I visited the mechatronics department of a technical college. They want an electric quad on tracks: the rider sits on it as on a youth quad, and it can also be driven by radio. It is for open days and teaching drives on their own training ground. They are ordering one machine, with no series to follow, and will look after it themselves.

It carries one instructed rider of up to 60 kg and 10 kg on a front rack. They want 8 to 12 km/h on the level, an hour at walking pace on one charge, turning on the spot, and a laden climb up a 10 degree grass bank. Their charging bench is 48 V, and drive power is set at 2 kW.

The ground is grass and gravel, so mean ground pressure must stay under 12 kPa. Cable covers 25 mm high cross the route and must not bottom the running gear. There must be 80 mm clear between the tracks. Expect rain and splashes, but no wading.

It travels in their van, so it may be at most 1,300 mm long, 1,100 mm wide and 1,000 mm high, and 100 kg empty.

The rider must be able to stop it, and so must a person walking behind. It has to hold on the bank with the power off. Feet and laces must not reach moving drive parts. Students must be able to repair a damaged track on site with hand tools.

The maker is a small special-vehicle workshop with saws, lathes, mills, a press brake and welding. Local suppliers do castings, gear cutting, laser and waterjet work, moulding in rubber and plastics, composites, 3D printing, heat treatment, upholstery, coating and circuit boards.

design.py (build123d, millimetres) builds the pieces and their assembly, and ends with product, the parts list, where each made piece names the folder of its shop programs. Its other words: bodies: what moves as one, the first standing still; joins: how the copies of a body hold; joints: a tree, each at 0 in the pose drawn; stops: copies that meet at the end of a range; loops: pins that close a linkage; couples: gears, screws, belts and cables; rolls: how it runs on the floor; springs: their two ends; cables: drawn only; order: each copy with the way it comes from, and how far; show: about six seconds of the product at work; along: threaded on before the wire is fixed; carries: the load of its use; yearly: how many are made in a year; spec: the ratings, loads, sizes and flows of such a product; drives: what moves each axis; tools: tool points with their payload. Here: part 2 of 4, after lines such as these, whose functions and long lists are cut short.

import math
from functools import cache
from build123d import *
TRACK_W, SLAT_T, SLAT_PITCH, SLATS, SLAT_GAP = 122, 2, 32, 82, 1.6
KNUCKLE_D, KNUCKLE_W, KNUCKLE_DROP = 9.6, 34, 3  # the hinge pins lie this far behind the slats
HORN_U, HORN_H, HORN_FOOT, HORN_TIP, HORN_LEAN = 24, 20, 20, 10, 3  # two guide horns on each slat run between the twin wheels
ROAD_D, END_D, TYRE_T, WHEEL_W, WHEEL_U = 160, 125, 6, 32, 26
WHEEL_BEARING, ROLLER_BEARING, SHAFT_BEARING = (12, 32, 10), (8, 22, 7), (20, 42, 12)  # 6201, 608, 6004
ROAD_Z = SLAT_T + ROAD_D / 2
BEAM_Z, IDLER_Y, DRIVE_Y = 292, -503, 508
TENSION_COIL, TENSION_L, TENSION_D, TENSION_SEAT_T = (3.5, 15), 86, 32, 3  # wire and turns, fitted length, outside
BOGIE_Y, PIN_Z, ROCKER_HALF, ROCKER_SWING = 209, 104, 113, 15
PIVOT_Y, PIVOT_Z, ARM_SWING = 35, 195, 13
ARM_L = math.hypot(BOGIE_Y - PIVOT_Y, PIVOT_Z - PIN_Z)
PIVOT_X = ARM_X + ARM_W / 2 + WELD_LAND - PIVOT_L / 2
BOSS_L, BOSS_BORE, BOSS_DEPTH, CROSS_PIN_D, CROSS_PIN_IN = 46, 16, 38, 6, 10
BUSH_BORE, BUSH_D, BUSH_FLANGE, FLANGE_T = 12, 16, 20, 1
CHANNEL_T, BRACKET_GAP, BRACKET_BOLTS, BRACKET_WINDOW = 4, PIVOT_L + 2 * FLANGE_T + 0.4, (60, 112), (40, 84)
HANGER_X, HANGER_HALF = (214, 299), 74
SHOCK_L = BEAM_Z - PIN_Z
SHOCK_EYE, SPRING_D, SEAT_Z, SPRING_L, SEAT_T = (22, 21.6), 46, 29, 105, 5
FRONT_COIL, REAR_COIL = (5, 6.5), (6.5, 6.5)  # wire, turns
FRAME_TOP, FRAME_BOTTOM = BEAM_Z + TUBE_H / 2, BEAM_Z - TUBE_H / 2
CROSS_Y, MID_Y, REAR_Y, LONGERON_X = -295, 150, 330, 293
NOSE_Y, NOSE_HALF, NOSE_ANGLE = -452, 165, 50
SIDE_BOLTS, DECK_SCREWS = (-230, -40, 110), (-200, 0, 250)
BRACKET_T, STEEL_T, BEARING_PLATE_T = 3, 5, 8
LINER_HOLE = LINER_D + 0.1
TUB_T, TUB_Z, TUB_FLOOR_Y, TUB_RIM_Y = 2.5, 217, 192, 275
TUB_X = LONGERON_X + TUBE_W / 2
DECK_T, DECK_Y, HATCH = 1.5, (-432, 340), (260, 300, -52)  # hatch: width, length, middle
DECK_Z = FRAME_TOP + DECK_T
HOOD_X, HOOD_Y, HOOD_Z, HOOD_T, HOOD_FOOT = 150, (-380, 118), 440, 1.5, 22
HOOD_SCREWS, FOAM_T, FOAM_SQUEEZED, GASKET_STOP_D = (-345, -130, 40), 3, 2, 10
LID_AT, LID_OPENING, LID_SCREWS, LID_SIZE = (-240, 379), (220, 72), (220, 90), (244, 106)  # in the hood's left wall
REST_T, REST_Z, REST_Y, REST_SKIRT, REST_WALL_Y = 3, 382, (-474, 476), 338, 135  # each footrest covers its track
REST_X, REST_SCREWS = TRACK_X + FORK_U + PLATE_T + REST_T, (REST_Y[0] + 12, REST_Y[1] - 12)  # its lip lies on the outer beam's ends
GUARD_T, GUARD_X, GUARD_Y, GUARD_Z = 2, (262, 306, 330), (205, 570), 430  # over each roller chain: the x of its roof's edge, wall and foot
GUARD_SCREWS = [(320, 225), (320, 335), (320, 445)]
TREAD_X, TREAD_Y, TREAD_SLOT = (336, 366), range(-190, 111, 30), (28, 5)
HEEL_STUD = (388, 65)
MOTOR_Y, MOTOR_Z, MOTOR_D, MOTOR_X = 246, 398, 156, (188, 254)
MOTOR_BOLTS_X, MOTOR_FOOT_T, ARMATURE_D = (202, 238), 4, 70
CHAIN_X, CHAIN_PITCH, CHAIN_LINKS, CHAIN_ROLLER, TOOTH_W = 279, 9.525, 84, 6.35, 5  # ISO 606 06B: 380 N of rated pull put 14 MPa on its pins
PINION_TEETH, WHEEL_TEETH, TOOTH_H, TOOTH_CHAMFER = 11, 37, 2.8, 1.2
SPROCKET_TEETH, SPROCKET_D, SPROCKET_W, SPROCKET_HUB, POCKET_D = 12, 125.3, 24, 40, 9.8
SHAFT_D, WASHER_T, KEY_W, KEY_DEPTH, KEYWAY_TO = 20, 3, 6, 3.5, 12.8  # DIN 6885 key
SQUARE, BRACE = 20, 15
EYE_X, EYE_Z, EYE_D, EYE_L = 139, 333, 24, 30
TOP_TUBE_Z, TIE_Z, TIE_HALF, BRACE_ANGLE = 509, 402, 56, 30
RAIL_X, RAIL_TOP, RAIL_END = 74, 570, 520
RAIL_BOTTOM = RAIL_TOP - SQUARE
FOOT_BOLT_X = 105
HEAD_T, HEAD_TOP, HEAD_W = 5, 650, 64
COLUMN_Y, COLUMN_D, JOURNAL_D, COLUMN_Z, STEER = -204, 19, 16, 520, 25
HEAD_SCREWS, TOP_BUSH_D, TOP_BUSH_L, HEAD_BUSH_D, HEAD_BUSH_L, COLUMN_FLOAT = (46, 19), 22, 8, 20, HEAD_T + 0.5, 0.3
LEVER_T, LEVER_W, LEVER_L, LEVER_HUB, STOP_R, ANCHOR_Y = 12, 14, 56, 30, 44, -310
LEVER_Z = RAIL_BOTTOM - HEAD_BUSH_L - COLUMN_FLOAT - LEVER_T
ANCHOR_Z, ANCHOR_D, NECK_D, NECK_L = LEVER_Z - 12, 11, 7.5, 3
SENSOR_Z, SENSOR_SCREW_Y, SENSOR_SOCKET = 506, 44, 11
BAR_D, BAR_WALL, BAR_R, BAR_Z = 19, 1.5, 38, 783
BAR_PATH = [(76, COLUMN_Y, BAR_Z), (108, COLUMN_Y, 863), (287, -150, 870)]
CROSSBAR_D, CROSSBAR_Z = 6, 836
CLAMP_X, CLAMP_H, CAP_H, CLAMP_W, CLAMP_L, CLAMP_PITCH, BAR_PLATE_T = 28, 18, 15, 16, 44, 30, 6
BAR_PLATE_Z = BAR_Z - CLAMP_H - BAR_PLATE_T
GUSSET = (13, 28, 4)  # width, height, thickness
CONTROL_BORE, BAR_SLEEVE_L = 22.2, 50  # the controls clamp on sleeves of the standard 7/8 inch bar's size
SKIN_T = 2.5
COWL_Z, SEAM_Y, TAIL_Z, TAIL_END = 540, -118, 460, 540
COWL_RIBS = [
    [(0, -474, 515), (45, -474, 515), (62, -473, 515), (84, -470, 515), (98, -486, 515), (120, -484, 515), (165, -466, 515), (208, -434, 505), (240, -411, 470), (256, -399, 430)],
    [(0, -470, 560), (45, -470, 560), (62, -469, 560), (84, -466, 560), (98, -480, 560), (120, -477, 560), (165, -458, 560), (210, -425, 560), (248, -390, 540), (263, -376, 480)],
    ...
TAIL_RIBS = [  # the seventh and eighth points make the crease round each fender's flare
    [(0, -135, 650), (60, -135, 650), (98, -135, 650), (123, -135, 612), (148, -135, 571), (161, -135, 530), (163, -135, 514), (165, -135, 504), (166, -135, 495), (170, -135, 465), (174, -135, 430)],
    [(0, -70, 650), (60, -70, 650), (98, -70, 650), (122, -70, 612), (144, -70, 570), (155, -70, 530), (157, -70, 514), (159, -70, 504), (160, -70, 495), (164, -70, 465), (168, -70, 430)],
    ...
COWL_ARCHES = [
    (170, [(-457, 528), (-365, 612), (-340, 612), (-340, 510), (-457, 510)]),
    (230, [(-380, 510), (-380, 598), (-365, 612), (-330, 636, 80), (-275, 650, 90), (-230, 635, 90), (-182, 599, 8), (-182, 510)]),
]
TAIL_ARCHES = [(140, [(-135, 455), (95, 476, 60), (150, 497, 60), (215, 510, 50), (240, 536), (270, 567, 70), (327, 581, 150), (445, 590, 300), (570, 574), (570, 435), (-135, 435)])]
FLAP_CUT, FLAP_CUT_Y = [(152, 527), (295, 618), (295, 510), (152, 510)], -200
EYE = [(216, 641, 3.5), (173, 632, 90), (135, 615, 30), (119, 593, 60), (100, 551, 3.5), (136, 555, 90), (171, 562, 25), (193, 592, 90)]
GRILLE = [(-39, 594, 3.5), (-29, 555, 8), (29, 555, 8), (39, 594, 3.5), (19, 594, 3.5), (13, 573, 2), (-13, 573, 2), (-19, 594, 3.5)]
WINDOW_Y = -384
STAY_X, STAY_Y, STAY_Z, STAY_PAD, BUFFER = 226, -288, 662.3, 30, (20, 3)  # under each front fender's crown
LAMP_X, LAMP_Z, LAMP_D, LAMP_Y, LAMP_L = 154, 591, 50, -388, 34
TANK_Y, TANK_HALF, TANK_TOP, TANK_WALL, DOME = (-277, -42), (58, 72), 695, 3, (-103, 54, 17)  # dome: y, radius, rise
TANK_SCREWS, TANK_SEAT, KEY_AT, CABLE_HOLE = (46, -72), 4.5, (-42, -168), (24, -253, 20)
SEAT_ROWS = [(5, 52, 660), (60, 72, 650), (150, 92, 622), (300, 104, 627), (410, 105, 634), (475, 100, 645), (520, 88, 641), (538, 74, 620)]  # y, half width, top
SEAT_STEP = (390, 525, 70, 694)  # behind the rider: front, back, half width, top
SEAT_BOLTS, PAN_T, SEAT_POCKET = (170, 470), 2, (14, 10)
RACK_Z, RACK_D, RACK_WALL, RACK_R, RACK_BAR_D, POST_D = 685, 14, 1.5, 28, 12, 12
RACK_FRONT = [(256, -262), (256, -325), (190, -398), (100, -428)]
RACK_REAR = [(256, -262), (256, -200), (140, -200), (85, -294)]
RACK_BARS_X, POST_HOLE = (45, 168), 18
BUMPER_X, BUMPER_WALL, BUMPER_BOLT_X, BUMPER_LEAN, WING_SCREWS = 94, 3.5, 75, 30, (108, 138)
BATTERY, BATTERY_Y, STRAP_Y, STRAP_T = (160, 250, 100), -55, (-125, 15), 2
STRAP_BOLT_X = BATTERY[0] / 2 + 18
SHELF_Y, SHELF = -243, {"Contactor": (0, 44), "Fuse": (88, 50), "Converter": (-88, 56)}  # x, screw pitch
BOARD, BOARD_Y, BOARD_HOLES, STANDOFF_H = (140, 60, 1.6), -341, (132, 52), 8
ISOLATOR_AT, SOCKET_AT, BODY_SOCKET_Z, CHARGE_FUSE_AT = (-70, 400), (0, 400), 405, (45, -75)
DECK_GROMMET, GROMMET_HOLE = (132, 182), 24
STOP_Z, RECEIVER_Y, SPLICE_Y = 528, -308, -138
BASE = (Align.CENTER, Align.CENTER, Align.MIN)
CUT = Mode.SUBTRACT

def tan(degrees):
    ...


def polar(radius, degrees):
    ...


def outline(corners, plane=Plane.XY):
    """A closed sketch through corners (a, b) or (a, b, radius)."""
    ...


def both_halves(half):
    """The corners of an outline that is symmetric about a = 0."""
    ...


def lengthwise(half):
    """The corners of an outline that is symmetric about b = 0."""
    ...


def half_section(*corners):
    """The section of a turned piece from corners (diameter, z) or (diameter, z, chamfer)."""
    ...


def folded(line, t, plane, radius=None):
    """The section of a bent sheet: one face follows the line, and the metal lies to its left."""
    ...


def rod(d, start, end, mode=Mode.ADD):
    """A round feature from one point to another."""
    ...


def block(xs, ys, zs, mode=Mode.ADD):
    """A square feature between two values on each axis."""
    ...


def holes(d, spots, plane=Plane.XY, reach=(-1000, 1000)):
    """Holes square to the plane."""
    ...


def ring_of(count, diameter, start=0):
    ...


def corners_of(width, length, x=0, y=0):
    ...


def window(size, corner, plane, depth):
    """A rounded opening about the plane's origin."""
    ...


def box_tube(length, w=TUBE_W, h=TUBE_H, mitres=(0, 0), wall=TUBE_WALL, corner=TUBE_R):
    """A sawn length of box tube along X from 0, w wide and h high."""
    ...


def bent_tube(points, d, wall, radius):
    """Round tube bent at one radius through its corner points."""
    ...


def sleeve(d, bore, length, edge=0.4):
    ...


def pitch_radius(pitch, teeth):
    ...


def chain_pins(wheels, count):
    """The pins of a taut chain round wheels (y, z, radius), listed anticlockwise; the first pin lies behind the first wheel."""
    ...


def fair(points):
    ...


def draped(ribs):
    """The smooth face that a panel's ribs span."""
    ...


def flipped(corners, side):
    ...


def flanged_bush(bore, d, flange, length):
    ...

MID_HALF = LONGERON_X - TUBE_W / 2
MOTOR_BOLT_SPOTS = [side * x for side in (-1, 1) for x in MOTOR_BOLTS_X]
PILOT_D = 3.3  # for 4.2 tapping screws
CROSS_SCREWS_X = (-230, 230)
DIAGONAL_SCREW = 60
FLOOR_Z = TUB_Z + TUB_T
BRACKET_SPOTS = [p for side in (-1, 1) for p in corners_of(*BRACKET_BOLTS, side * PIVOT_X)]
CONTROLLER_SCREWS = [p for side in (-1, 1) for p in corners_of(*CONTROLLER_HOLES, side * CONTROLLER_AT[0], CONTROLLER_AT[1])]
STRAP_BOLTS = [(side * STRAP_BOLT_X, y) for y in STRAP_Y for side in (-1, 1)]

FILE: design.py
SHELF_SCREWS = [(x + side * pitch / 2, SHELF_Y) for x, pitch in SHELF.values() for side in (-1, 1)]
BOARD_SCREWS = corners_of(*BOARD_HOLES, 0, BOARD_Y)
HOOD_FEET = [(side * (HOOD_X + 13), y) for side in (-1, 1) for y in HOOD_SCREWS]
NOSE_SCREW = Vector(NOSE_HALF, NOSE_Y) + Vector(polar(DIAGONAL_SCREW, NOSE_ANGLE))
DECK_SPOTS = [*[(side * LONGERON_X, y) for side in (-1, 1) for y in DECK_SCREWS], *[(x, CROSS_Y) for x in CROSS_SCREWS_X], *[(side * NOSE_SCREW.X, NOSE_SCREW.Y) for side in (-1, 1)]]
HOOD_BASE = DECK_Z + FOAM_SQUEEZED
LID_SPOTS = [(LID_AT[0] + a * LID_SCREWS[0] / 2, LID_AT[1] + b * LID_SCREWS[1] / 2) for a in (-1, 0, 1) for b in (-1, 1)]
END_SCREWS = [(HOOD_Y[1] - 14, HOOD_Z - 40), (HOOD_Y[1] - 14, HOOD_BASE + 28)]


def make_arm_hanger():
    """Welded under the longeron, inside the tub: it takes the arms' side loads past the thin floor into the frame."""
    inner, outer = HANGER_X
    top = BEAM_Z + 10
    with BuildPart() as hanger:
        extrude(folded([(-HANGER_HALF, top), (-HANGER_HALF, FLOOR_Z), (HANGER_HALF, FLOOR_Z), (HANGER_HALF, top)], CHANNEL_T, Plane.YZ), outer)
        leg = [(inner, TUB_Z), (outer, TUB_Z), (outer, FRAME_BOTTOM), (MID_HALF, FRAME_BOTTOM), (MID_HALF, top), (MID_HALF - 12, top, 4), (inner, FLOOR_Z + 14, 10)]
        extrude(outline(leg, Plane.XZ), HANGER_HALF, both=True, mode=Mode.INTERSECT)
        window(BRACKET_WINDOW, 10, Plane((PIVOT_X, 0, FLOOR_Z)), CHANNEL_T)
        holes(6.6, corners_of(*BRACKET_BOLTS, PIVOT_X))
    return hanger.part


def make_tub():
    """Floor, sloping ends and sides from one blank; its corners stay open and drain it."""
    lip, side = FRAME_BOTTOM - TUB_T, TUB_X + TUB_T
    slope = (lip - TUB_Z) / (TUB_RIM_Y - TUB_FLOOR_Y)
    flat, bent = TUB_FLOOR_Y - 5, TUB_Z + 2 * TUB_T
    with BuildPart() as tub:
        extrude(folded([(CROSS_Y - 4, lip), (-TUB_RIM_Y, lip), (-TUB_FLOOR_Y, TUB_Z), (TUB_FLOOR_Y, TUB_Z), (TUB_RIM_Y, lip), (REAR_Y - 8, lip)], TUB_T, Plane.YZ), TUB_X - 0.4, both=True)
        for s in (-1, 1):
            block((s * (TUB_X - TUB_T), s * side), (-flat - 3, flat + 3), (TUB_Z, TUB_Z + 20), CUT)
        extrude(folded([(-side, bent + 3), (-side, TUB_Z), (side, TUB_Z), (side, bent + 3)], TUB_T, Plane.XZ), flat, both=True)
        wall = both_halves([(TUB_FLOOR_Y + (bent + 1 - TUB_Z) / slope, bent + 1), (TUB_RIM_Y + 4, FRAME_BOTTOM, 5), (TUB_RIM_Y + 4, FRAME_TOP - 2, 5)])
        for x in (-side, TUB_X):
            extrude(outline(wall, Plane.YZ.offset(x)), TUB_T)
        holes(6.6, [(y, BEAM_Z) for y in SIDE_BOLTS], Plane.YZ)
        holes(6.6, BRACKET_SPOTS + STRAP_BOLTS)
    return tub.part


def make_deck():
    nose = NOSE_HALF + 10 + (DECK_Y[0] - NOSE_Y) / tan(NOSE_ANGLE)
    with BuildPart() as deck:
        extrude(outline(both_halves([(nose, DECK_Y[0], 8), (TUB_X, DECK_Y[0] + (TUB_X - nose) * tan(NOSE_ANGLE), 8), (TUB_X, REAR_Y - 14, 5), (MOTOR_X[1], DECK_Y[1], 5)]), Plane.XY.offset(FRAME_TOP)), DECK_T)
        with BuildSketch(Plane.XY.offset(FRAME_TOP)), Locations((0, HATCH[2])):
            RectangleRounded(*HATCH[:2], 15)
        extrude(amount=DECK_T, mode=CUT)
        holes(4.5, DECK_SPOTS + SHELF_SCREWS)
        holes(7, [(x, y) for x in MOTOR_BOLT_SPOTS for y in (MID_Y, REAR_Y)])
        holes(9, [(side * FOOT_BOLT_X, REAR_Y) for side in (-1, 1)])
        holes(6.4, HOOD_FEET + CONTROLLER_SCREWS)  # M5 clinch nuts
        holes(4.2, BOARD_SCREWS)  # M3 clinch stand-offs
        holes(GROMMET_HOLE, [(side * DECK_GROMMET[0], DECK_GROMMET[1]) for side in (-1, 1)])
    return deck.part


def make_hood_gasket():
    with BuildPart() as gasket:
        with BuildSketch(Plane.XY.offset(DECK_Z)), Locations((0, sum(HOOD_Y) / 2)):
            RectangleRounded(2 * (HOOD_X + HOOD_FOOT), HOOD_Y[1] - HOOD_Y[0] + 12, 4)
            RectangleRounded(2 * HOOD_X - 10, HOOD_Y[1] - HOOD_Y[0] - 12, 4, mode=CUT)
        extrude(amount=FOAM_T)
        holes(GASKET_STOP_D + 0.2, HOOD_FEET)
    return gasket.part


def make_gasket_stop():
    """The screws of hood and lid clamp on these, with the foam squeezed by a third."""
    with BuildPart() as stop:
        Cylinder(GASKET_STOP_D / 2, FOAM_SQUEEZED, align=BASE)
        holes(5.5, [(0, 0)])
    return stop.part


def make_hood():
    """The black box over the battery and the switchgear. Its roof is shut; the fuses and the board's plugs lie behind the opening in its left wall."""
    t, x, front = HOOD_T, HOOD_X, HOOD_Y[0]
    with BuildPart() as hood:
        section = [(x + HOOD_FOOT, HOOD_BASE + t), (x, HOOD_BASE + t), (x, HOOD_Z), (-x, HOOD_Z), (-x, HOOD_BASE + t), (-x - HOOD_FOOT, HOOD_BASE + t)]
        extrude(folded(section, t, Plane.XZ.offset(-HOOD_Y[1])), HOOD_Y[1] - front)
        block((-x, x), (front, front + 3 * t), (HOOD_Z - 3 * t, HOOD_Z), CUT)
        extrude(folded([(front + 4 * t, HOOD_Z), (front, HOOD_Z), (front, HOOD_Z - 4 * t)], t, Plane.YZ), x - 3 * t, both=True)
        block((-x + t + 0.4, x - t - 0.4), (front, front + t), (HOOD_BASE, HOOD_Z - 3 * t))
        holes(5.5, HOOD_FEET)
        holes(PILOT_D, END_SCREWS, Plane.YZ)
        holes(22.3, [ISOLATOR_AT], Plane.YZ, (0, 200))
        holes(16.3, [SOCKET_AT], Plane.YZ, (0, 200))
        window(LID_OPENING, 12, Plane.YZ.shift_origin((0, *LID_AT)), 200)
        holes(6.4, LID_SPOTS, Plane.YZ, (0, 200))  # M5 clinch nuts
    return hood.part


def lid_sheet(x, t, screw_holes):
    with BuildPart() as sheet:
        with BuildSketch(Plane.YZ.offset(x)), Locations(LID_AT):
            RectangleRounded(*LID_SIZE, 6)
        extrude(amount=t)
        holes(screw_holes, LID_SPOTS, Plane.YZ)
    return sheet.part


def make_lid_gasket():
    with BuildPart() as gasket:
        add(lid_sheet(HOOD_X, FOAM_T, GASKET_STOP_D + 0.2))
        window(LID_OPENING, 12, Plane.YZ.shift_origin((0, *LID_AT)), 200)
    return gasket.part


def make_hood_lid():
    return lid_sheet(HOOD_X + FOAM_SQUEEZED, HOOD_T, 5.5)


def make_hood_end():
    """The white rear wall, with a gusset over each side of the hood and a lip over its top."""
    t, x, y, top = HOOD_T, HOOD_X + HOOD_T, HOOD_Y[1] + 2 * HOOD_T, HOOD_Z + HOOD_T
    low = HOOD_BASE + 3 * t + 1
    with BuildPart() as end:
        extrude(folded([(x, y - 95), (x, y), (-x, y), (-x, y - 95)], t, Plane.XY.offset(low)), top - 3 * t - low)
        extrude(outline([(y + 1, low), (y + 1, top - 3 * t), (y - 20, top - 3 * t, 3), (y - 92, low, 3)], Plane.YZ), 200, both=True, mode=Mode.INTERSECT)
        extrude(folded([(y, HOOD_BASE), (y, top), (y - 26, top)], t, Plane.YZ), x - 3 * t, both=True)
        holes(4.5, END_SCREWS, Plane.YZ)
        holes(22.3, [(0, BODY_SOCKET_Z)], Plane.XZ)
    return end.part


def footrest(side):
    """A wall beside the track, a tread over it, and a lip outside it with a tab at each end for the outer beam."""
    x, foot, (front, back) = TUB_X + TUB_T, FRAME_BOTTOM + 4, REST_Y
    with BuildPart() as rest:
        extrude(folded([(REST_X, BEAM_Z - 10), (REST_X, REST_Z), (x, REST_Z), (x, foot)], REST_T, Plane.XZ.offset(-back)), back - front)
        for face, a, b in ((REST_X, front + 24, back - 24), (x + REST_T, front - 10, CROSS_Y + 14), (x + REST_T, REST_WALL_Y, back + 10)):
            extrude(outline([(a, 200), (a, REST_SKIRT, 6), (b, REST_SKIRT, 6), (b, 200)], Plane.YZ.offset(face - 2 * REST_T)), 3 * REST_T, mode=CUT)
        holes(6.6, [(y, BEAM_Z) for y in SIDE_BOLTS], Plane.YZ)
        holes(5.5, [(y, BEAM_Z) for y in REST_SCREWS], Plane.YZ)
        holes(6.4, GUARD_SCREWS)  # M5 clinch nuts
        with BuildSketch(Plane.XY.offset(REST_Z)):
            for middle, turn in zip(TREAD_X, (45, -45)):
                with Locations([(middle, y) for y in TREAD_Y]):
                    SlotOverall(*TREAD_SLOT, rotation=turn)
        extrude(amount=-REST_T / 3, mode=CUT)  # grooves, through which no lace can hang
        holes(6.6, [HEEL_STUD])
        if side < 0:
            mirror(about=Plane.YZ, mode=Mode.REPLACE)
    return rest.part


def make_left_footrest():
    return footrest(1)


def make_right_footrest():
    return footrest(-1)


def chain_guard(side):
    """A roof and a wall over the roller chain, closed in front down to the deck; it stands on the footrest."""
    edge, wall, foot = GUARD_X
    front, back = GUARD_Y
    with BuildPart() as guard:
        extrude(folded([(edge, GUARD_Z), (wall, GUARD_Z), (wall, REST_Z), (foot, REST_Z)], GUARD_T, Plane.XZ.offset(-back)), back - front)
        block((edge, wall - 3), (front, front + GUARD_T), (DECK_Z + 5, GUARD_Z + GUARD_T))
        holes(5.5, GUARD_SCREWS)
        if side < 0:
            mirror(about=Plane.YZ, mode=Mode.REPLACE)
    return guard.part


def make_left_chain_guard():
    return chain_guard(1)


def make_right_chain_guard():
    return chain_guard(-1)


BATTERY_Z = FLOOR_Z + STRAP_T


def make_battery_tray():
    y = BATTERY[1] / 2 + 0.5 + STRAP_T
    with BuildPart() as tray:
        extrude(folded([(-y, 24), (-y, 0), (y, 0), (y, 24)], STRAP_T, Plane.YZ), STRAP_BOLT_X + 12, both=True)
        with BuildSketch():
            RectangleRounded(BATTERY[0] - 40, BATTERY[1] - 60, 15)
        extrude(amount=STRAP_T, mode=CUT)
        holes(6.6, [(x, y - BATTERY_Y) for x, y in STRAP_BOLTS])
    return tray.part


def make_strap_pad():
    with BuildPart() as pad:
        Box(BATTERY[0] - 10, 20, FOAM_T, align=BASE)
    return pad.part


def make_battery_strap():
    x, top = BATTERY[0] / 2 + 0.5, BATTERY[2] + FOAM_SQUEEZED
    with BuildPart() as strap:
        extrude(folded([(-STRAP_BOLT_X - 12, 0), (-x, 0), (-x, top), (x, top), (x, 0), (STRAP_BOLT_X + 12, 0)], STRAP_T, Plane.XZ), 12, both=True)
        holes(6.6, [(-STRAP_BOLT_X, 0), (STRAP_BOLT_X, 0)])
    return strap.part


def make_control_board():
    with BuildPart() as board:
        with BuildSketch():
            Rectangle(*BOARD[:2])
        extrude(amount=BOARD[2])
        holes(3.2, corners_of(*BOARD_HOLES))
    return board.part


# ================================================================ upper frame
UPRIGHT_L = TOP_TUBE_Z - SQUARE / 2 - EYE_Z
TOP_HALF = EYE_X + SQUARE / 2
BRACE_L = (EYE_X - SQUARE / 2 - TIE_HALF) / math.cos(math.radians(BRACE_ANGLE))
BRACE_MITRES, TIE_MITRES = (BRACE_ANGLE / 2, BRACE_ANGLE), (BRACE_ANGLE / 2, -BRACE_ANGLE / 2)
FRONT_POST_L = RAIL_BOTTOM - TOP_TUBE_Z - SQUARE / 2
REAR_POST_L = RAIL_BOTTOM - DECK_Z - STEEL_T
RAIL_START = NOSE_Y - SQUARE / 2
FRONT_POST_AT = (RAIL_X, RACK_FRONT[-1][1])
REAR_POST_AT = tuple(b + 0.3 * (a - b) for a, b in zip(*RACK_REAR[-2:]))
STOP_ANGLE = STEER + math.degrees(math.asin((LEVER_W / 2 + 5) / STOP_R))
STOP_SPOTS = [polar(STOP_R, 180 - STOP_ANGLE), polar(STOP_R, STOP_ANGLE)]
HEAD_PLATE_SCREWS = [p for side in (-1, 1) for p in ((side * LEVER_L, ANCHOR_Y - COLUMN_Y), (0, side * SENSOR_SCREW_Y))]
VENT_D = 4
TOP_TUBE_BOLTS = [side * x for side in (-1, 1) for x in (BUMPER_BOLT_X, *WING_SCREWS)]
RAIL_BOLTS = (FRONT_POST_AT[1], *SEAT_BOLTS)


def square_tube(length, size=SQUARE, mitres=(0, 0)):
    """A short member of the upper frame, with a vent for the welder."""
    with BuildPart() as tube:
        add(box_tube(length, size, size, mitres))
        holes(VENT_D, [(length / 2, 0)], reach=(0, size))
    return tube.part


def make_frame_eye():
    return sleeve(EYE_D, 10.2, EYE_L, 0.5)


def make_upright():
    with BuildPart() as tube:
        add(square_tube(UPRIGHT_L))
        holes(EYE_D, [(0, 0)], Plane.XZ)
    return tube.part


def make_top_tube():
    with BuildPart() as tube:
        add(box_tube(2 * TOP_HALF, SQUARE, SQUARE))
        holes(LINER_HOLE, [(TOP_HALF + x, 0) for x in TOP_TUBE_BOLTS], Plane.XZ)
    return tube.part


def make_brace():
    return square_tube(BRACE_L, BRACE, BRACE_MITRES)


def make_brace_tie():
    return square_tube(2 * TIE_HALF, BRACE, TIE_MITRES)


def make_front_post():
    return square_tube(FRONT_POST_L)


def make_rear_post():
    return square_tube(REAR_POST_L)


def make_seat_rail():
    with BuildPart() as tube:
        add(box_tube(RAIL_END - RAIL_START, SQUARE, SQUARE))
        holes(LINER_HOLE, [(y - RAIL_START, 0) for y in RAIL_BOLTS])
    return tube.part


def make_foot_bar():
    with BuildPart() as bar:
        with BuildSketch():
            RectangleRounded(2 * FOOT_BOLT_X + 28, 30, 5)
        extrude(amount=STEEL_T)
        holes(9, [(-FOOT_BOLT_X, 0), (FOOT_BOLT_X, 0)])
    return bar.part


def make_tail_plate():
    with BuildPart() as plate:
        extrude(outline(both_halves([(RAIL_X + 13, RAIL_TOP - 1, 2), (RAIL_X + 13, RAIL_BOTTOM - 4, 5), (24, STOP_Z - 26, 10)])), BRACKET_T)
        holes(22.3, [(0, STOP_Z)])
    return plate.part


def make_lamp_bracket():
    root = RAIL_X + SQUARE / 2
    with BuildPart() as plate:
        extrude(outline([(root, RAIL_BOTTOM + 2), (root + 25, RAIL_BOTTOM + 2, 10), (LAMP_X + 18, LAMP_Z - 14, 10), (LAMP_X + 18, LAMP_Z + 24, 10), (root, RAIL_TOP - 2)]), BRACKET_T)
        holes(8.5, [(LAMP_X, LAMP_Z)])
    return plate.part


def make_cowl_stay():
    """A web from the seat rail, folded over at the top for the buffer on which a fender lies."""
    root, a, b, pad = RAIL_X + SQUARE / 2, STAY_X - STAY_PAD / 2, STAY_X + STAY_PAD / 2, STAY_PAD / 2
    web = [(root, RAIL_BOTTOM), (root + 16, RAIL_BOTTOM, 10), (b, STAY_Z - 18, 10), (b, STAY_Z), (a, STAY_Z), (a, STAY_Z - 12, 3), (root, RAIL_TOP)]
    with BuildPart() as stay:
        extrude(folded([(pad - BRACKET_T, STAY_Z), (-pad, STAY_Z), (-pad, RAIL_BOTTOM)], BRACKET_T, Plane.YZ), b)
        extrude(outline(web, Plane.XZ), pad, both=True, mode=Mode.INTERSECT)
    return stay.part


def make_head_plate():
    """Under the rails: the column's lower bush, its stops and springs, the rack's rear posts, the receiver and the loom's splice."""
    x, y, front, back = REAR_POST_AT[0], REAR_POST_AT[1] - COLUMN_Y, ANCHOR_Y - COLUMN_Y - 12, SPLICE_Y - COLUMN_Y + 14
    with BuildPart() as plate:
        extrude(outline(both_halves([(24, back, 6), (42, 36, 10), (RAIL_X + 6, 14, 8), (RAIL_X + 6, y + 30, 8), (x + 14, y + 8, 8), (x + 14, y - 14, 8), (LEVER_L + 10, front, 8)])), HEAD_T)
        window((110, 36), 10, Plane((0, -74, 0)), HEAD_T)
        for side in (-1, 1):
            window((36, 26), 8, Plane((side * 38, -35, 0)), HEAD_T)
        holes(HEAD_BUSH_D, [(0, 0)])
        holes(6, STOP_SPOTS)
        holes(5, HEAD_PLATE_SCREWS)
        holes(6.6, [(-x, y), (x, y)])
    return plate.part


def make_head_bracket():
    """Between the rails: the column's upper bush, and the seat of the cowl."""
    x, leg = RAIL_X - SQUARE / 2, RAIL_BOTTOM + 4 - HEAD_TOP
    with BuildPart() as bracket:
        extrude(folded([(x, leg), (x, 0), (-x, 0), (-x, leg)], STEEL_T, Plane.XZ), HEAD_W / 2, both=True)
        holes(36, [(0, -42)], Plane.YZ)
        holes(TOP_BUSH_D, [(0, 0)])
        holes(5, corners_of(2 * HEAD_SCREWS[0], 2 * HEAD_SCREWS[1]))
    return bracket.part


# ================================================================ steering
SHOULDER_Z = RAIL_BOTTOM + FLANGE_T
LEVER_PIN_Z, SENSOR_SET_Z, SPIGOT_D = LEVER_Z + LEVER_T / 2, COLUMN_Z + 5, 15
CLAMP_HOLES = [(0, side * CLAMP_PITCH / 2) for side in (-1, 1)]


def make_top_bush():
    return flanged_bush(COLUMN_D, TOP_BUSH_D, 25, TOP_BUSH_L)


def make_head_bush():
    """It alone lies between the column's shoulder and the lever, so no welded size enters the end float."""
    return flanged_bush(JOURNAL_D, HEAD_BUSH_D, 24, HEAD_BUSH_L)


def make_steering_column():
    """It keeps its full diameter through the top bush, where 600 N on the grips bend it with 200 MPa, and steps down only at the lower one."""
    journal, stem, top = JOURNAL_D - 0.08, COLUMN_D - 0.08, BAR_PLATE_Z + BAR_PLATE_T - 1
    with BuildPart() as column:
        revolve(half_section((0, COLUMN_Z), (journal, COLUMN_Z, 1), (journal, SHOULDER_Z), (stem, SHOULDER_Z, 0.3), (stem, BAR_PLATE_Z), (SPIGOT_D, BAR_PLATE_Z), (SPIGOT_D, top, 0.5), (0, top)))
        holes(6.1, [(0, 0)], reach=(COLUMN_Z, COLUMN_Z + SENSOR_SOCKET))
        holes(CROSS_PIN_D, [(0, LEVER_PIN_Z)], Plane.XZ)
        holes(4, [(0, SENSOR_SET_Z)], Plane.YZ, (0, 20))
    return column.part


def make_bar_gusset():
    width, height, t = GUSSET
    with BuildPart() as gusset:
        extrude(outline([(0, 0), (width, 0), (width, -3), (2, -height), (0, -height)]), t)
    return gusset.part


def make_bar_plate():
    with BuildPart() as plate:
        with BuildSketch():
            RectangleRounded(2 * CLAMP_X + 28, CLAMP_L + 8, 8)
        extrude(amount=BAR_PLATE_T)
        holes(SPIGOT_D + 0.2, [(0, 0)])
    return plate.part


def bar_clamp(high, corner, hole):
    """Half a clamp; the bar's axis is X, and the two halves stay 1 apart."""
    with BuildPart() as clamp:
        extrude(outline(both_halves([(CLAMP_L / 2, -high, corner), (CLAMP_L / 2, -0.5)]), Plane.YZ), CLAMP_W / 2, both=True)
        holes(BAR_D, [(0, 0)], Plane.YZ)
        holes(hole, CLAMP_HOLES)
    return clamp.part


def make_bar_saddle():
    return bar_clamp(CLAMP_H, 0, 6)


def make_bar_cap():
    return bar_clamp(CAP_H, 2, 6.6)


def make_steering_lever():
    """A spring pulls each of its two arms forward, and each arm meets a stop screw behind it."""
    with BuildPart() as lever:
        with BuildSketch() as shape:
            Circle(LEVER_HUB / 2)
            SlotCenterToCenter(2 * LEVER_L, LEVER_W)
            fillet([v for v in shape.vertices() if abs(abs(v.Y) - LEVER_W / 2) < 1e-6 and abs(v.X) < LEVER_HUB], 9)
        extrude(amount=LEVER_T)
        holes(JOURNAL_D, [(0, 0)])
        holes(5, [(-LEVER_L, 0), (LEVER_L, 0)])
        holes(CROSS_PIN_D, [(0, LEVER_T / 2)], Plane.XZ)
    return lever.part


def spring_post(top):
    """Its screw clamps it solid, and the spring's loop turns in the neck under the screw's head."""
    with BuildPart() as post:
        revolve(half_section((5.2, 0), (NECK_D, 0), (NECK_D, NECK_L), (ANCHOR_D, NECK_L, 0.4), (ANCHOR_D, top - ANCHOR_Z, 0.4), (5.2, top - ANCHOR_Z)))
    return post.part


def make_short_spring_post():
    return spring_post(LEVER_Z)


def make_long_spring_post():
    return spring_post(RAIL_BOTTOM - HEAD_T)


def make_sensor_bracket():
    x, top = SENSOR_SCREW_Y - 13, RAIL_BOTTOM - HEAD_T - SENSOR_Z - STRAP_T
    with BuildPart() as bracket:
        extrude(folded([(-x - 22, top), (-x, top), (-x, 0), (x, 0), (x, top), (x + 22, top)], STRAP_T, Plane.XZ), 11, both=True)
        holes(10.3, [(0, 0)])
        holes(5.5, [(-SENSOR_SCREW_Y, 0), (SENSOR_SCREW_Y, 0)])
    return bracket.part


BAR_POINTS = both_halves(BAR_PATH[::-1])
RISER = Vector(BAR_PATH[1]) - Vector(BAR_PATH[0])
RISER_LEAN = math.degrees(math.atan2(RISER.X, RISER.Z))
CROSSBAR_HALF = BAR_PATH[0][0] + (CROSSBAR_Z - BAR_Z) * tan(RISER_LEAN) - BAR_D / 2 / math.cos(math.radians(RISER_LEAN))


def make_handlebar():
    return bent_tube(BAR_POINTS, BAR_D, BAR_WALL, BAR_R)


def make_bar_sleeve():
    """Its bore leaves room for the bar's powder coat and the glue."""
    return sleeve(CONTROL_BORE, BAR_D + 0.3, BAR_SLEEVE_L, 0.3)


def make_crossbar():
    with BuildPart() as bar:
        rod(CROSSBAR_D, (-2 * CROSSBAR_HALF, 0, 0), (2 * CROSSBAR_HALF, 0, 0))
        extrude(outline(both_halves([(CROSSBAR_HALF - 5 * tan(RISER_LEAN), -5), (CROSSBAR_HALF + 5 * tan(RISER_LEAN), 5)]), Plane.XZ), 5, both=True, mode=Mode.INTERSECT)
    return bar.part


# ================================================================ rack
RACK_FRONT_POINTS, RACK_REAR_POINTS = ([(x, y, 0) for x, y in both_halves(half)] for half in (RACK_FRONT, RACK_REAR))
RACK_SLANT = Vector(RACK_FRONT[2]) - Vector(RACK_FRONT[3])
RACK_BARS = {  # rear y, length, and the way that the front tube runs there, in the bar's own axes
    "short": (RACK_REAR[3][1], RACK_REAR[3][1] - RACK_FRONT[3][1], (0, 1, 0)),
    "long": (RACK_REAR[2][1], RACK_REAR[2][1] - RACK_FRONT[3][1] - (RACK_BARS_X[1] - RACK_FRONT[3][0]) * RACK_SLANT.Y / RACK_SLANT.X, (-RACK_SLANT.Y, RACK_SLANT.X, 0)),
}


def make_rack_front():
    return bent_tube(RACK_FRONT_POINTS, RACK_D, RACK_WALL, RACK_R)


def make_rack_rear():
    return bent_tube(RACK_REAR_POINTS, RACK_D, RACK_WALL, RACK_R)


def rack_bar(_, length, way):
    """Both ends are notched to the tubes that they meet."""
    with BuildPart() as bar:
        rod(RACK_BAR_D, (4, 0, 0), (length - 4, 0, 0))
        rod(RACK_BAR_D - 2 * RACK_WALL, (0, 0, 0), (length, 0, 0), CUT)
        holes(RACK_D, [(0, 0)], Plane.XZ)
        holes(RACK_D, [(0, 0)], Plane((length, 0, 0), z_dir=way))
        holes(3, [(length / 2, 0)], reach=(0, 10))
    return bar.part


def make_short_rack_bar():
    return rack_bar(*RACK_BARS["short"])


def make_long_rack_bar():
    return rack_bar(*RACK_BARS["long"])


def rack_post(length):
    """Tapped M6 at the foot, notched to the rack's tube at the head."""
    with BuildPart() as post:
        revolve(half_section((0, 0), (POST_D, 0, 0.5), (POST_D, length - 4), (0, length - 4)))
        holes(6, [(0, 0)], reach=(0, POST_HOLE))
        holes(RACK_D, [(0, length)], Plane.YZ)
    return post.part


def make_front_rack_post():
    return rack_post(RACK_Z - RAIL_TOP)


def make_rear_rack_post():
    return rack_post(RACK_Z - RAIL_BOTTOM)


# ================================================================ body panels, drawn where they stand
DECK_TOP = HEAD_TOP + SKIN_T
PAN_Z = RAIL_TOP + SKIN_T
HEAD_SPOTS = corners_of(2 * HEAD_SCREWS[0], 2 * HEAD_SCREWS[1], 0, COLUMN_Y)
SEAT_SPOTS = [(side * RAIL_X, y) for side in (-1, 1) for y in SEAT_BOLTS]
TANK_SPOTS = [(side * TANK_SCREWS[0], TANK_SCREWS[1]) for side in (-1, 1)]
COWL_HOLES = {5.5: HEAD_SPOTS, POST_D + 2: [(side * x, y) for x, y in (FRONT_POST_AT, REAR_POST_AT) for side in (-1, 1)], 26: [(0, COLUMN_Y)], CABLE_HOLE[2]: [CABLE_HOLE[:2]], 8: [KEY_AT]}
TAIL_HOLES = {6.6: SEAT_SPOTS, 5.5: TANK_SPOTS}


def formed(ribs, ys, bottom):
    """The sheet as it leaves the tool, cut square at its ends and its foot."""
    with BuildPart() as sheet:
        block((-300, 300), ys, (bottom, 700))
        add(Solid.thicken(draped(ribs), SKIN_T, (0, 0, 1)), mode=Mode.INTERSECT)
    return sheet.part


def wheel_arches(arches):
    for x, corners in arches:
        with BuildPart(mode=Mode.PRIVATE) as pair:
            for side in (-1, 1):
                extrude(outline(corners, Plane.YZ.offset(side * x)), 300 - x, dir=(side, 0, 0))
        add(pair.part, mode=CUT)


def make_cowl():
    with BuildPart() as cowl:
        add(formed(COWL_RIBS, (-500, SEAM_Y - 0.5), COWL_Z))
        wheel_arches(COWL_ARCHES)
        for side in (-1, 1):
            extrude(outline(flipped(FLAP_CUT, side), Plane.XZ.offset(-FLAP_CUT_Y)), -100, mode=CUT)
        for opening in (flipped(EYE, -1), EYE, GRILLE):
            extrude(outline(opening, Plane.XZ.offset(-WINDOW_Y)), 120, mode=CUT)
        for d, spots in COWL_HOLES.items():
            holes(d, spots)
    return cowl.part

def make_rear_body():
    with BuildPart() as body:
        add(formed(TAIL_RIBS, (SEAM_Y + 0.5, TAIL_END), TAIL_Z))
        wheel_arches(TAIL_ARCHES)
        for d, spots in TAIL_HOLES.items():
            holes(d, spots)
    return body.part


def tank_shell(wall):
    """The tank cover's outer body, or the room in it."""
    y, radius, rise = DOME
    plan = lambda inset, z: outline(both_halves([(TANK_HALF[0] - inset, TANK_Y[0] + inset, 26 - inset), (TANK_HALF[1] - inset, TANK_Y[1] - inset, 44 - inset)]), Plane.XY.offset(z))
    with BuildPart() as shell:
        loft([plan(wall, DECK_TOP + 0.3), plan(wall + 4, TANK_TOP - wall)])
        fillet(shell.edges().group_by(Axis.Z)[-1], 7 - wall)
        ball = (radius**2 + rise**2) / (2 * rise)
        with BuildPart(mode=Mode.PRIVATE) as dome:
            with Locations((0, y, TANK_TOP + rise - ball)):
                Sphere(ball - wall, rotation=(0, 90, 0))
            split(bisect_by=Plane.XY.offset(TANK_TOP - wall))
        add(dome.part)
    return shell.part


def make_tank_cover():
    front = [p for p in HEAD_SPOTS if p[1] < COLUMN_Y]
    with BuildPart() as cover:
        add(tank_shell(0))
        add(tank_shell(TANK_WALL), mode=CUT)
        for x, y in front:
            rod(16, (x, y, DECK_TOP), (x, y, TANK_TOP - 1))
        for x, y in TANK_SPOTS:
            rod(12, (x, y, DECK_TOP), (x, y, TANK_TOP - 1))
        holes(5.5, front)
        holes(11, front, reach=(DECK_TOP + TANK_SEAT, 800))
        holes(3.7, TANK_SPOTS, reach=(0, DECK_TOP + 18))
        holes(COLUMN_D + 2, [(0, COLUMN_Y)])
        holes(CABLE_HOLE[2], [CABLE_HOLE[:2]])
        holes(16.5, [KEY_AT])
    return cover.part


SEAT_BASE = PAN_Z + PAN_T
SEAT_UNDERSIDE = [(-20, SEAT_BASE + 90), (80, SEAT_BASE), (600, SEAT_BASE)]


def make_seat_pan():
    with BuildPart() as pan:
        extrude(outline(both_halves([(70, 104, 20), (92, 190, 60), (94, 470, 60), (72, 526, 20)]), Plane.XY.offset(PAN_Z)), PAN_T)
        holes(8.7, SEAT_SPOTS)  # M6 clinch nuts
        holes(70, [(0, y) for y in (200, 320, 440)])
    return pan.part


def seat_pad():
    with BuildPart() as pad:
        for y, half, top in SEAT_ROWS:
            with BuildSketch(Plane.XZ.offset(-y)):
                with BuildLine():
                    foot = SEAT_BASE - 4
                    add(fair(both_halves([(half + 2, foot), (half - 2, (foot + top) / 2), (half - 9, top - 5), (half / 2, top)])))
                    Line((-half - 2, foot), (half + 2, foot))
                make_face()
        loft()
    return pad.part


def seat_step():
    """A straight-sided block that rises out of the pad."""
    front, back, half, top = SEAT_STEP
    foot = SEAT_BASE + 20
    with BuildPart() as step:
        extrude(outline(both_halves([(half, front, 20), (half, back, 20)]), Plane.XY.offset(foot)), top - foot)
        fillet(step.edges().group_by(Axis.Z)[-1], 12)
    return step.part


def make_saddle():
    """Self-skinned foam, glued to its pan; the step behind the rider keeps the front bogies loaded on a bank."""
    with BuildPart() as saddle:
        add(seat_pad())
        add(seat_step())
        extrude(outline([*SEAT_UNDERSIDE, (600, 500), (-20, 500)], Plane.YZ), 200, both=True, mode=CUT)
        holes(SEAT_POCKET[0], SEAT_SPOTS, reach=(0, SEAT_BASE + SEAT_POCKET[1]))
    return saddle.part


def lamp_bezel(side):
    """The black recess behind an eye of the cowl, with a cup for the lamp."""
    floor = Plane((LAMP_X, -431, LAMP_Z), z_dir=(0.3, -0.86, 0.42))
    eye, lens = outline(EYE, Plane.XZ.offset(-LAMP_Y - 3)), LAMP_Y - LAMP_L
    cup = lambda grow: Plane((LAMP_X, 0, LAMP_Z), z_dir=(0, -1, 0)) * half_section(
        (0, -LAMP_Y - grow), (LAMP_D + 0.6 + 2 * grow, -LAMP_Y - grow), (LAMP_D + 0.6 + 2 * grow, -lens - grow / 2), (LAMP_D + 60 + 2 * grow, 55 - lens), (0, 55 - lens))
    axis = Axis((LAMP_X, 0, LAMP_Z), (0, 1, 0))
    with BuildPart() as rim:
        extrude(Face(eye.outer_wire().offset_2d(3.5)), 110, dir=(0, -1, 0))
    with BuildPart() as recess:
        extrude(Face(eye.outer_wire().offset_2d(0.5)), 120, dir=(0, -1, 0))
    with BuildPart() as bezel:
        revolve(cup(3), axis)
        split(bisect_by=floor, keep=Keep.BOTTOM)
        add(rim.part, mode=Mode.INTERSECT)
        add(rim.part.split(floor.offset(-3)))
        add(recess.part.split(floor), mode=CUT)
        with BuildPart(mode=Mode.PRIVATE) as pocket:
            revolve(cup(0), axis)
            add(recess.part, mode=Mode.INTERSECT)
        add(pocket.part, mode=CUT)
        holes(8.5, [(LAMP_X, LAMP_Z)], Plane.XZ)
        inside = bezel.part.split(Pos(0, 0.8, -0.4) * draped(COWL_RIBS), keep=Keep.ALL)
        add(max(inside, key=lambda solid: solid.volume), mode=Mode.REPLACE)
        if side < 0:
            mirror(about=Plane.YZ, mode=Mode.REPLACE)
    return bezel.part


def make_left_bezel():
    return lamp_bezel(1)


def make_right_bezel():
    return lamp_bezel(-1)


# The bumper from the front (x, z, corner radius) and from the side (y, z).
BUMPER_FRONT = [(66, 622), (69, 642, 2), (85, 642, 2), (BUMPER_X, 524), (BUMPER_X, 464), (83, 456, 10), (67, 343), (63, 270), (55, 247, 6)]
BUMPER_WINDOWS = [[(66, 607, 3), (59, 531, 20), (42, 499, 12)], [(66, 481, 5), (65, 454, 4)], [(51, 440, 4), (48, 346, 5)]]
BUMPER_FACE = [(-465, 643), (-535, 524), (-548, 470), (-540, 340, 200), (-529, 272, 45), (-494, 246)]
BUMPER_BACK = [(RAIL_START, 246), (RAIL_START, 530), (-488, 536), (-483, 570), (-471, 606), (-463, 622), (-444, 634), (-444, 643)]
BUMPER_SEAT_Y, CHIN_FLUTES, FLUTE_DEPTH = -530, (6, 18, 276), 1.5  # flutes in the chin: count, pitch, height
SLOT_RIBS, SLOT_RIB_Y = (-48, 0, 48), (-528, -490)  # upright ribs in the narrow window
BUMPER_PLANE = Plane((0, -500, 445), x_dir=(1, 0, 0), z_dir=(0, *polar(1, 90 + BUMPER_LEAN)))  # its own axes: it lies aslant in the printer


def make_bumper():
    front = outline(both_halves(BUMPER_FRONT), Plane.XZ.offset(400))
    windows = [outline(both_halves(w), Plane.XZ.offset(400)) for w in BUMPER_WINDOWS]
    with BuildPart() as hollow:
        extrude(Face(front.outer_wire().offset_2d(-BUMPER_WALL)), 200, dir=(0, -1, 0))
        for opening in windows:
            extrude(Face(opening.outer_wire().offset_2d(BUMPER_WALL)), 200, dir=(0, -1, 0), mode=CUT)
        extrude(outline([*[(y + BUMPER_WALL + 1.5, z + BUMPER_WALL * (z < 300), *r) for y, z, *r in BUMPER_FACE], (-400, 246), (-400, 643)], Plane.YZ), 100, both=True, mode=Mode.INTERSECT)
        block((-100, 100), (-600, -400), (604, 650), CUT)
    with BuildPart() as flutes:
        with BuildSketch(Plane.XZ.offset(400)), Locations((0, CHIN_FLUTES[2])), GridLocations(CHIN_FLUTES[1], 0, CHIN_FLUTES[0], 1):
            SlotOverall(44, 8, rotation=90)
        extrude(amount=200)
        extrude(outline([*[(y + FLUTE_DEPTH, z + FLUTE_DEPTH / 2, *r) for y, z, *r in BUMPER_FACE], (-390, 240), (-390, 643)], Plane.YZ), 100, both=True, mode=CUT)
    with BuildPart() as bumper:
        extrude(front, 200)
        for opening in windows:
            extrude(opening, 200, mode=CUT)
        extrude(outline(BUMPER_FACE + BUMPER_BACK, Plane.YZ), 100, both=True, mode=Mode.INTERSECT)
        edges = [edge for face in bumper.faces() if face.normal_at().Y < -0.5 and abs(face.normal_at().X) < 1e-6 for edge in face.edges()]
        fillet([edge for edge in edges if edges.count(edge) == 1 and 250 < edge.center().Z < 640 and abs(edge.center().Z - 607) > 4], 2.5)
        add(hollow.part, mode=CUT)
        add(flutes.part, mode=CUT)
        for x in SLOT_RIBS:
            block((x - 2.5, x + 2.5), SLOT_RIB_Y, (BUMPER_WINDOWS[1][1][1] - 1, BUMPER_WINDOWS[1][0][1] + 1))
        block((-64, 64), (-500, -477), (600, 630), CUT)  # the top bar is set back
        with BuildSketch(Plane.XZ.offset(470)), Locations((0, 617)):
            RegularPolygon(17, 6)
        extrude(amount=15)  # a plain boss on the top bar
        for side in (-1, 1):
            rod(17, (side * BUMPER_BOLT_X, RAIL_START, TOP_TUBE_Z), (side * BUMPER_BOLT_X, BUMPER_SEAT_Y - 5, TOP_TUBE_Z))
        bolts = [(side * BUMPER_BOLT_X, TOP_TUBE_Z) for side in (-1, 1)]
        holes(6.6, bolts, Plane.XZ)
        holes(13, bolts, Plane.XZ, (-BUMPER_SEAT_Y, 600))
    with BuildPart() as aslant:
        add(BUMPER_PLANE.to_local_coords(bumper.part))
    return aslant.part


# A wing's sections from the root out: x, then y of its back, top edge, crease and chin, then z of its back's top, its top edge, crease and underside.
WING_ROWS = [(BUMPER_X + 0.3, RAIL_START, -527, -541, -533, 529, 522, 494, 462), (152, RAIL_START, -504, -515, -507, 529, 522, 494, 461),
             (207, -420, -477, -486, -478, 536, 524, 495, 460), (223, -360, -432, -446, -440, 524, 538, 497, 466)]
WING_TICKS, TICK_Y, TICK_DEPTH = (474, 480, 486, 511, 517, 523), (-436, -422), 1  # short grooves across each tip


def wing_body(wall):
    with BuildPart() as body:
        for x, back, edge, crease, chin, rear, top, middle, bottom in WING_ROWS:
            x += wall * ((x == WING_ROWS[0][0]) - (x == WING_ROWS[-1][0]))
            corners = [(back + 2 * wall, rear - wall), (edge + 1.4 * wall, top - 1.4 * wall), (crease + 1.4 * wall, middle), (chin + 1.4 * wall, bottom + wall), (back + 2 * wall, bottom + wall)]
            add(outline(corners, Plane.YZ.offset(x)))
        loft(ruled=True)
    return body.part


def bumper_wing(side):
    with BuildPart() as wing:
        add(wing_body(0))
        add(wing_body(BUMPER_WALL), mode=CUT)
        with BuildPart(mode=Mode.PRIVATE) as bosses:
            for x in WING_SCREWS:
                rod(12, (x, RAIL_START, TOP_TUBE_Z), (x, -600, TOP_TUBE_Z))
            add(wing_body(0), mode=Mode.INTERSECT)
        add(bosses.part)
        holes(3.7, [(x, TOP_TUBE_Z) for x in WING_SCREWS], Plane.XZ, (400, 22 - RAIL_START))
        for z in WING_TICKS:
            block((WING_ROWS[-1][0] - TICK_DEPTH, 300), TICK_Y, (z - 1.5, z + 1.5), CUT)
        if side < 0:
            mirror(about=Plane.YZ, mode=Mode.REPLACE)
    return wing.part


def make_left_wing():
    return bumper_wing(1)


def make_right_wing():
    return bumper_wing(-1)


# ================================================================ standard parts
HEADS = {  # across, high, key
    "ISO7380": {4: (7.6, 2.2, 2.5), 5: (9.5, 2.75, 3), 6: (10.5, 3.3, 4), 8: (14, 4.4, 5)},
    "ISO4762": {3: (5.5, 3, 2.5), 5: (8.5, 5, 4), 6: (10, 6, 5), 10: (16, 10, 8)},
    "ISO4017": {8: (13, 5.3, 0)},
    "TAPPING": {2.9: (5.5, 2.4, 2), 4.2: (8, 3.5, 2.5), 4.8: (9.1, 4, 3)},
}
NUTS = {  # across flats, high, and high over the nylon ring
    "ISO7040": {5: (8, 4.7, 6.2), 6: (10, 5.2, 7), 8: (13, 6.8, 9.2), 10: (16, 8.4, 11.4), 12: (18, 10.8, 14.4)},
    "ISO4035": {10: (16, 5, 0), 12: (18, 6, 0)},
}
WASHERS = {6: (6.4, 12, 1.6), 10: (10.5, 20, 2), 12: (13, 24, 2.5)}  # bore, across, thick
CLINCH = {5: (8.7, 2, 6.4), 6: (11, 4, 8.7)}
INNER_RINGS = {WHEEL_BEARING: 18.4, ROLLER_BEARING: 12.5, SHAFT_BEARING: 27}


def hexagon(flats, z0, z1, mode=Mode.ADD):
    with BuildSketch(Plane.XY.offset(z0)) as six:
        RegularPolygon(flats / 2, 6, major_radius=False)
    extrude(six.sketch, z1 - z0, mode=mode)


def chamfered_hexagon(flats, high):
    hexagon(flats, 0, high)
    edge = min(0.08 * flats, 0.25 * high)
    revolve(half_section((0, 0), (flats, 0), (1.2 * flats, edge), (1.2 * flats, high - edge), (flats, high), (0, high)), mode=Mode.INTERSECT)


def nut(d, flats, high, over=0):
    with BuildPart() as part:
        chamfered_hexagon(flats, high)
        if over:
            revolve(half_section((0, high), (0.94 * flats, high), (0.94 * flats, over, 0.07 * flats), (0, over)))
        holes(d, [(0, 0)])
    return part.part


def screw(standard, d, length):
    across, high, key = HEADS[standard][d]
    with BuildPart() as part:
        if standard == "ISO4017":
            chamfered_hexagon(across, high)
        else:
            revolve(outline([(0, 0), (across / 2, 0), (across / 2, high, 0.4 if standard == "ISO4762" else 0.8 * high), (0, high)], Plane.XZ))
            hexagon(key, 0.45 * high, high, CUT)
        revolve(half_section((0, 0), (d, 0), *([(d, 0.8 * d - length), (0.8, -length)] if standard == "TAPPING" else [(d, -length, 0.5)]), (0, -length)))
    return part.part


def standard_part(name):
    """A screw, nut or washer by its designation."""
    standard, size = name.split()
    d, *rest = (float(v) for v in size.lstrip("M").split("x"))
    if standard in HEADS:
        return screw(standard, d, rest[0])
    if standard in NUTS:
        return nut(d, *NUTS[standard][d])
    with BuildPart() as part:
        if standard == "ISO4026":
            revolve(half_section((0, 0), (d, 0), (d, -rest[0], 0.5), (0, -rest[0])))
            hexagon(d / 2, -d / 2, 0, CUT)
        elif standard == "ISO7089":
            bore, across, thick = WASHERS[d]
            revolve(half_section((bore, 0), (across, 0), (across, thick), (bore, thick)))
        elif standard == "FOOT":
            revolve(half_section((0, 0), (d, 0), (0.84 * d, -rest[0]), (0, -rest[0])))
        elif standard == "STANDOFF":
            revolve(half_section((d, 0), (4.2, 0), (4.2, rest[0]), (d, rest[0])))
        else:
            across, high, shank = CLINCH[d]
            revolve(half_section((d, -0.9), (shank, -0.9), (shank, 0), (across, 0), (across, high), (d, high)))
    return part.part


def inner_ring(bearing):
    return sleeve(INNER_RINGS[bearing], bearing[0], bearing[2], 0.2)


def outer_ring(bearing):
    return sleeve(bearing[1], INNER_RINGS[bearing] + 0.6, bearing[2], 0.3)


def make_key(length):
    with BuildPart() as key:
        with BuildSketch(Plane.YZ.offset(SHAFT_D / 2 - KEY_DEPTH)):
            SlotOverall(length, KEY_W, rotation=90)
        extrude(amount=KEY_W)
    return key.part


def spring_pin(length):
    return sleeve(CROSS_PIN_D, 3.6, length, 0.3)


def make_grommet():
    with BuildPart() as grommet:
        lip = GROMMET_HOLE + 3
        revolve(half_section((19, -1.5), (lip, -1.5, 0.7), (lip, 0), (GROMMET_HOLE, 0), (GROMMET_HOLE, DECK_T), (lip, DECK_T), (lip, DECK_T + 1.5, 0.7), (19, DECK_T + 1.5)))
    return grommet.part


# ================================================================ bought units: chains, shocks, motors, brakes
SPROCKET_R = pitch_radius(SLAT_PITCH, SPROCKET_TEETH)
ROAD_R = ROAD_D / 2 - KNUCKLE_DROP
TRACK_PINS = chain_pins([(DRIVE_Y, BEAM_Z, SPROCKET_R), (IDLER_Y, BEAM_Z, SPROCKET_R), (-BOGIE_Y - ROCKER_HALF, ROAD_Z, ROAD_R), (BOGIE_Y + ROCKER_HALF, ROAD_Z, ROAD_R)], SLATS)
PINION = (MOTOR_Y, MOTOR_Z, pitch_radius(CHAIN_PITCH, PINION_TEETH))
CHAIN_PINS = chain_pins([(DRIVE_Y, BEAM_Z, pitch_radius(CHAIN_PITCH, WHEEL_TEETH)), PINION], CHAIN_LINKS)


def links(pins):
    """A plane for each link: x from its pin to the next, z out of the loop."""
    return [Plane(a, x_dir=b - a, z_dir=(b - a).cross(Vector(0, 0, 1))) for a, b in zip(pins, pins[1:] + pins[:1])]


def make_track():
    """Steel slats whose middles curl round the pins and interlock; the horns lean inward, so that they find the gap between the wheels."""
    a, b, notch = SLAT_GAP / 2, SLAT_PITCH - SLAT_GAP / 2, 5
    plan = [(notch + a, 7.6), (a, 7.6), (a, TRACK_W / 2), (b, TRACK_W / 2), (b, KNUCKLE_W / 2 + 0.8), (b - notch, KNUCKLE_W / 2 + 0.8), (b - notch, 6.2), (b, 6.2)]
    with BuildPart() as slat:
        extrude(outline(lengthwise(plan), Plane.XY.offset(KNUCKLE_DROP)), SLAT_T)
        rod(KNUCKLE_D, (0, -KNUCKLE_W / 2, 0), (0, KNUCKLE_W / 2, 0))
        for side in (-1, 1):
            for length, u, z in ((HORN_FOOT, HORN_U, KNUCKLE_DROP), (HORN_TIP, HORN_U - HORN_LEAN, KNUCKLE_DROP - HORN_H)):
                with BuildSketch(Plane((SLAT_PITCH / 2, side * (u - SLAT_T / 2), z))):
                    Rectangle(length, SLAT_T)
            loft(ruled=True)
    with BuildPart() as track:
        add([link * slat.solid() for link in links(TRACK_PINS)], clean=False)
    return track.part


def make_chain():
    with BuildPart() as link:
        rod(CHAIN_ROLLER, (0, -3.5, 0), (0, 3.5, 0))
        for side in (-1, 1):
            block((1.2, CHAIN_PITCH - 1.2), (side * 2.9, side * 5.5), (-4.1, 4.1))
    with BuildPart() as chain:
        add([plane * link.solid() for plane in links(CHAIN_PINS)], clean=False)
    return chain.part


BUMP_RUN, BUMP_DROP = polar(ARM_L, math.degrees(math.atan2(PIVOT_Z - PIN_Z, BOGIE_Y - PIVOT_Y)) - ARM_SWING)
STROKE = SHOCK_L - math.hypot(PIVOT_Y + BUMP_RUN - BOGIE_Y, BEAM_Z - PIVOT_Z + BUMP_DROP)
SPRING_Z, DAMPER_L = SEAT_Z + SEAT_T, 104


def shock_eye():
    rod(SHOCK_EYE[0], (-SHOCK_EYE[1] / 2, 0, 0), (SHOCK_EYE[1] / 2, 0, 0))
    holes(BUSH_BORE, [(0, 0)], Plane.YZ)


def make_shock_body():
    seat = SPRING_Z + SPRING_L - SHOCK_L
    with BuildPart() as body:
        revolve(half_section((0, -8), (16, -8), (20, -14), (20, -22), (26, -25), (26, seat + SEAT_T), (SPRING_D - 4, seat + SEAT_T, 1), (SPRING_D - 4, seat), (26, seat), (26, -DAMPER_L, 1),
                             (8.1, -DAMPER_L), (8.1, 8 - DAMPER_L), (18, 8 - DAMPER_L), (18, -40), (0, -40)))
        shock_eye()
    return body.part


def make_shock_rod():
    """Rod and piston, with the lower eye, the spring's seat and the bump rubber."""
    piston, bump = SHOCK_L - DAMPER_L + 8, SHOCK_L - DAMPER_L - STROKE
    with BuildPart() as part:
        revolve(half_section((0, 8), (14, 8), (14, SEAT_Z), (SPRING_D, SEAT_Z), (SPRING_D, SPRING_Z, 1), (24, SPRING_Z), (24, bump, 2), (8, bump), (8, piston), (17.9, piston), (17.9, piston + 8), (0, piston + 8)))
        shock_eye()
    return part.part


def coil(wire, turns, outside=SPRING_D, length=SPRING_L):
    """A compression spring with ground ends."""
    with BuildPart() as spring:
        with BuildLine() as path:
            Helix(length / turns, length, (outside - wire) / 2)
        with BuildSketch(Plane(path.line @ 0, z_dir=path.line % 0)):
            Circle(wire / 2)
        sweep(is_frenet=True)
        block((-30, 30), (-30, 30), (0, length), Mode.INTERSECT)
    return spring.part


def make_front_spring():
    return coil(*FRONT_COIL)


def make_rear_spring():
    return coil(*REAR_COIL)


def make_tension_spring():
    return coil(*TENSION_COIL, TENSION_D, TENSION_L)


MOTOR_RING_X, ROTOR_END, ROTOR_FLAT, TERMINAL_DROP = MOTOR_X[1] - 8, CHAIN_X + 4, 4.5, 60
TERMINAL_X, SHIELD_SCREWS = MOTOR_X[0] - 26, ring_of(4, MOTOR_D - 18)


def make_motor_case():
    """Drum, slotted foot, finned back, holding brake and terminal box; z is the shaft, y is up."""
    a, b, low, foot = *MOTOR_X, DECK_Z - MOTOR_Z, (REAR_Y - MID_Y) / 2
    with BuildPart() as case:
        revolve(half_section((0, a - 30), (84, a - 30, 4), (84, a - 7), (MOTOR_D - 14, a - 7), (MOTOR_D - 14, a), (MOTOR_D, a, 1), (MOTOR_D, MOTOR_RING_X), (96, MOTOR_RING_X), (96, b + 1, 1),
                             (17.1, b + 1), (17.1, b - 11), (ARMATURE_D + 1, b - 11), (ARMATURE_D + 1, a + 11), (17.1, a + 11), (17.1, a), (0, a)))
        for z in (a + 8, MOTOR_RING_X - 9):  # seams between the drum and its end bells
            revolve(half_section((MOTOR_D - 1, z), (MOTOR_D, z), (MOTOR_D, z + 1), (MOTOR_D - 1, z + 1)), mode=CUT)
        with Locations((0, 0, a - 7)), PolarLocations(MOTOR_D / 2 - 5, 36):
            Box(9, 5, 7, align=BASE)
        block((-foot - 18, foot + 18), (low, low + MOTOR_FOOT_T), (a + 4, MOTOR_RING_X + 2))
        block((-30, 30), (low, low + 14), (a + 4, MOTOR_RING_X - 2))
        block((-16, 16), (-TERMINAL_DROP, -38), (TERMINAL_X, a - 6))
        with BuildSketch(Plane.XZ.offset(-low)), Locations([(y, x) for y in (-foot, foot) for x in MOTOR_BOLTS_X]):
            SlotCenterToCenter(22, 6.6)
        extrude(amount=-MOTOR_FOOT_T, mode=CUT)
    return case.part


def make_motor_shield():
    with BuildPart() as shield:
        revolve(half_section((96, MOTOR_RING_X), (MOTOR_D, MOTOR_RING_X), (MOTOR_D, MOTOR_X[1], 1.5), (96, MOTOR_X[1])))
    return shield.part


def make_shield_screw():
    """The head of one of the four screws that close the motor."""
    with BuildPart() as head:
        revolve(outline([(0, 0), (4, 0), (4, 3, 2), (0, 3)], Plane.XZ))
        hexagon(2.5, 1.2, 3, CUT)
    return head.part
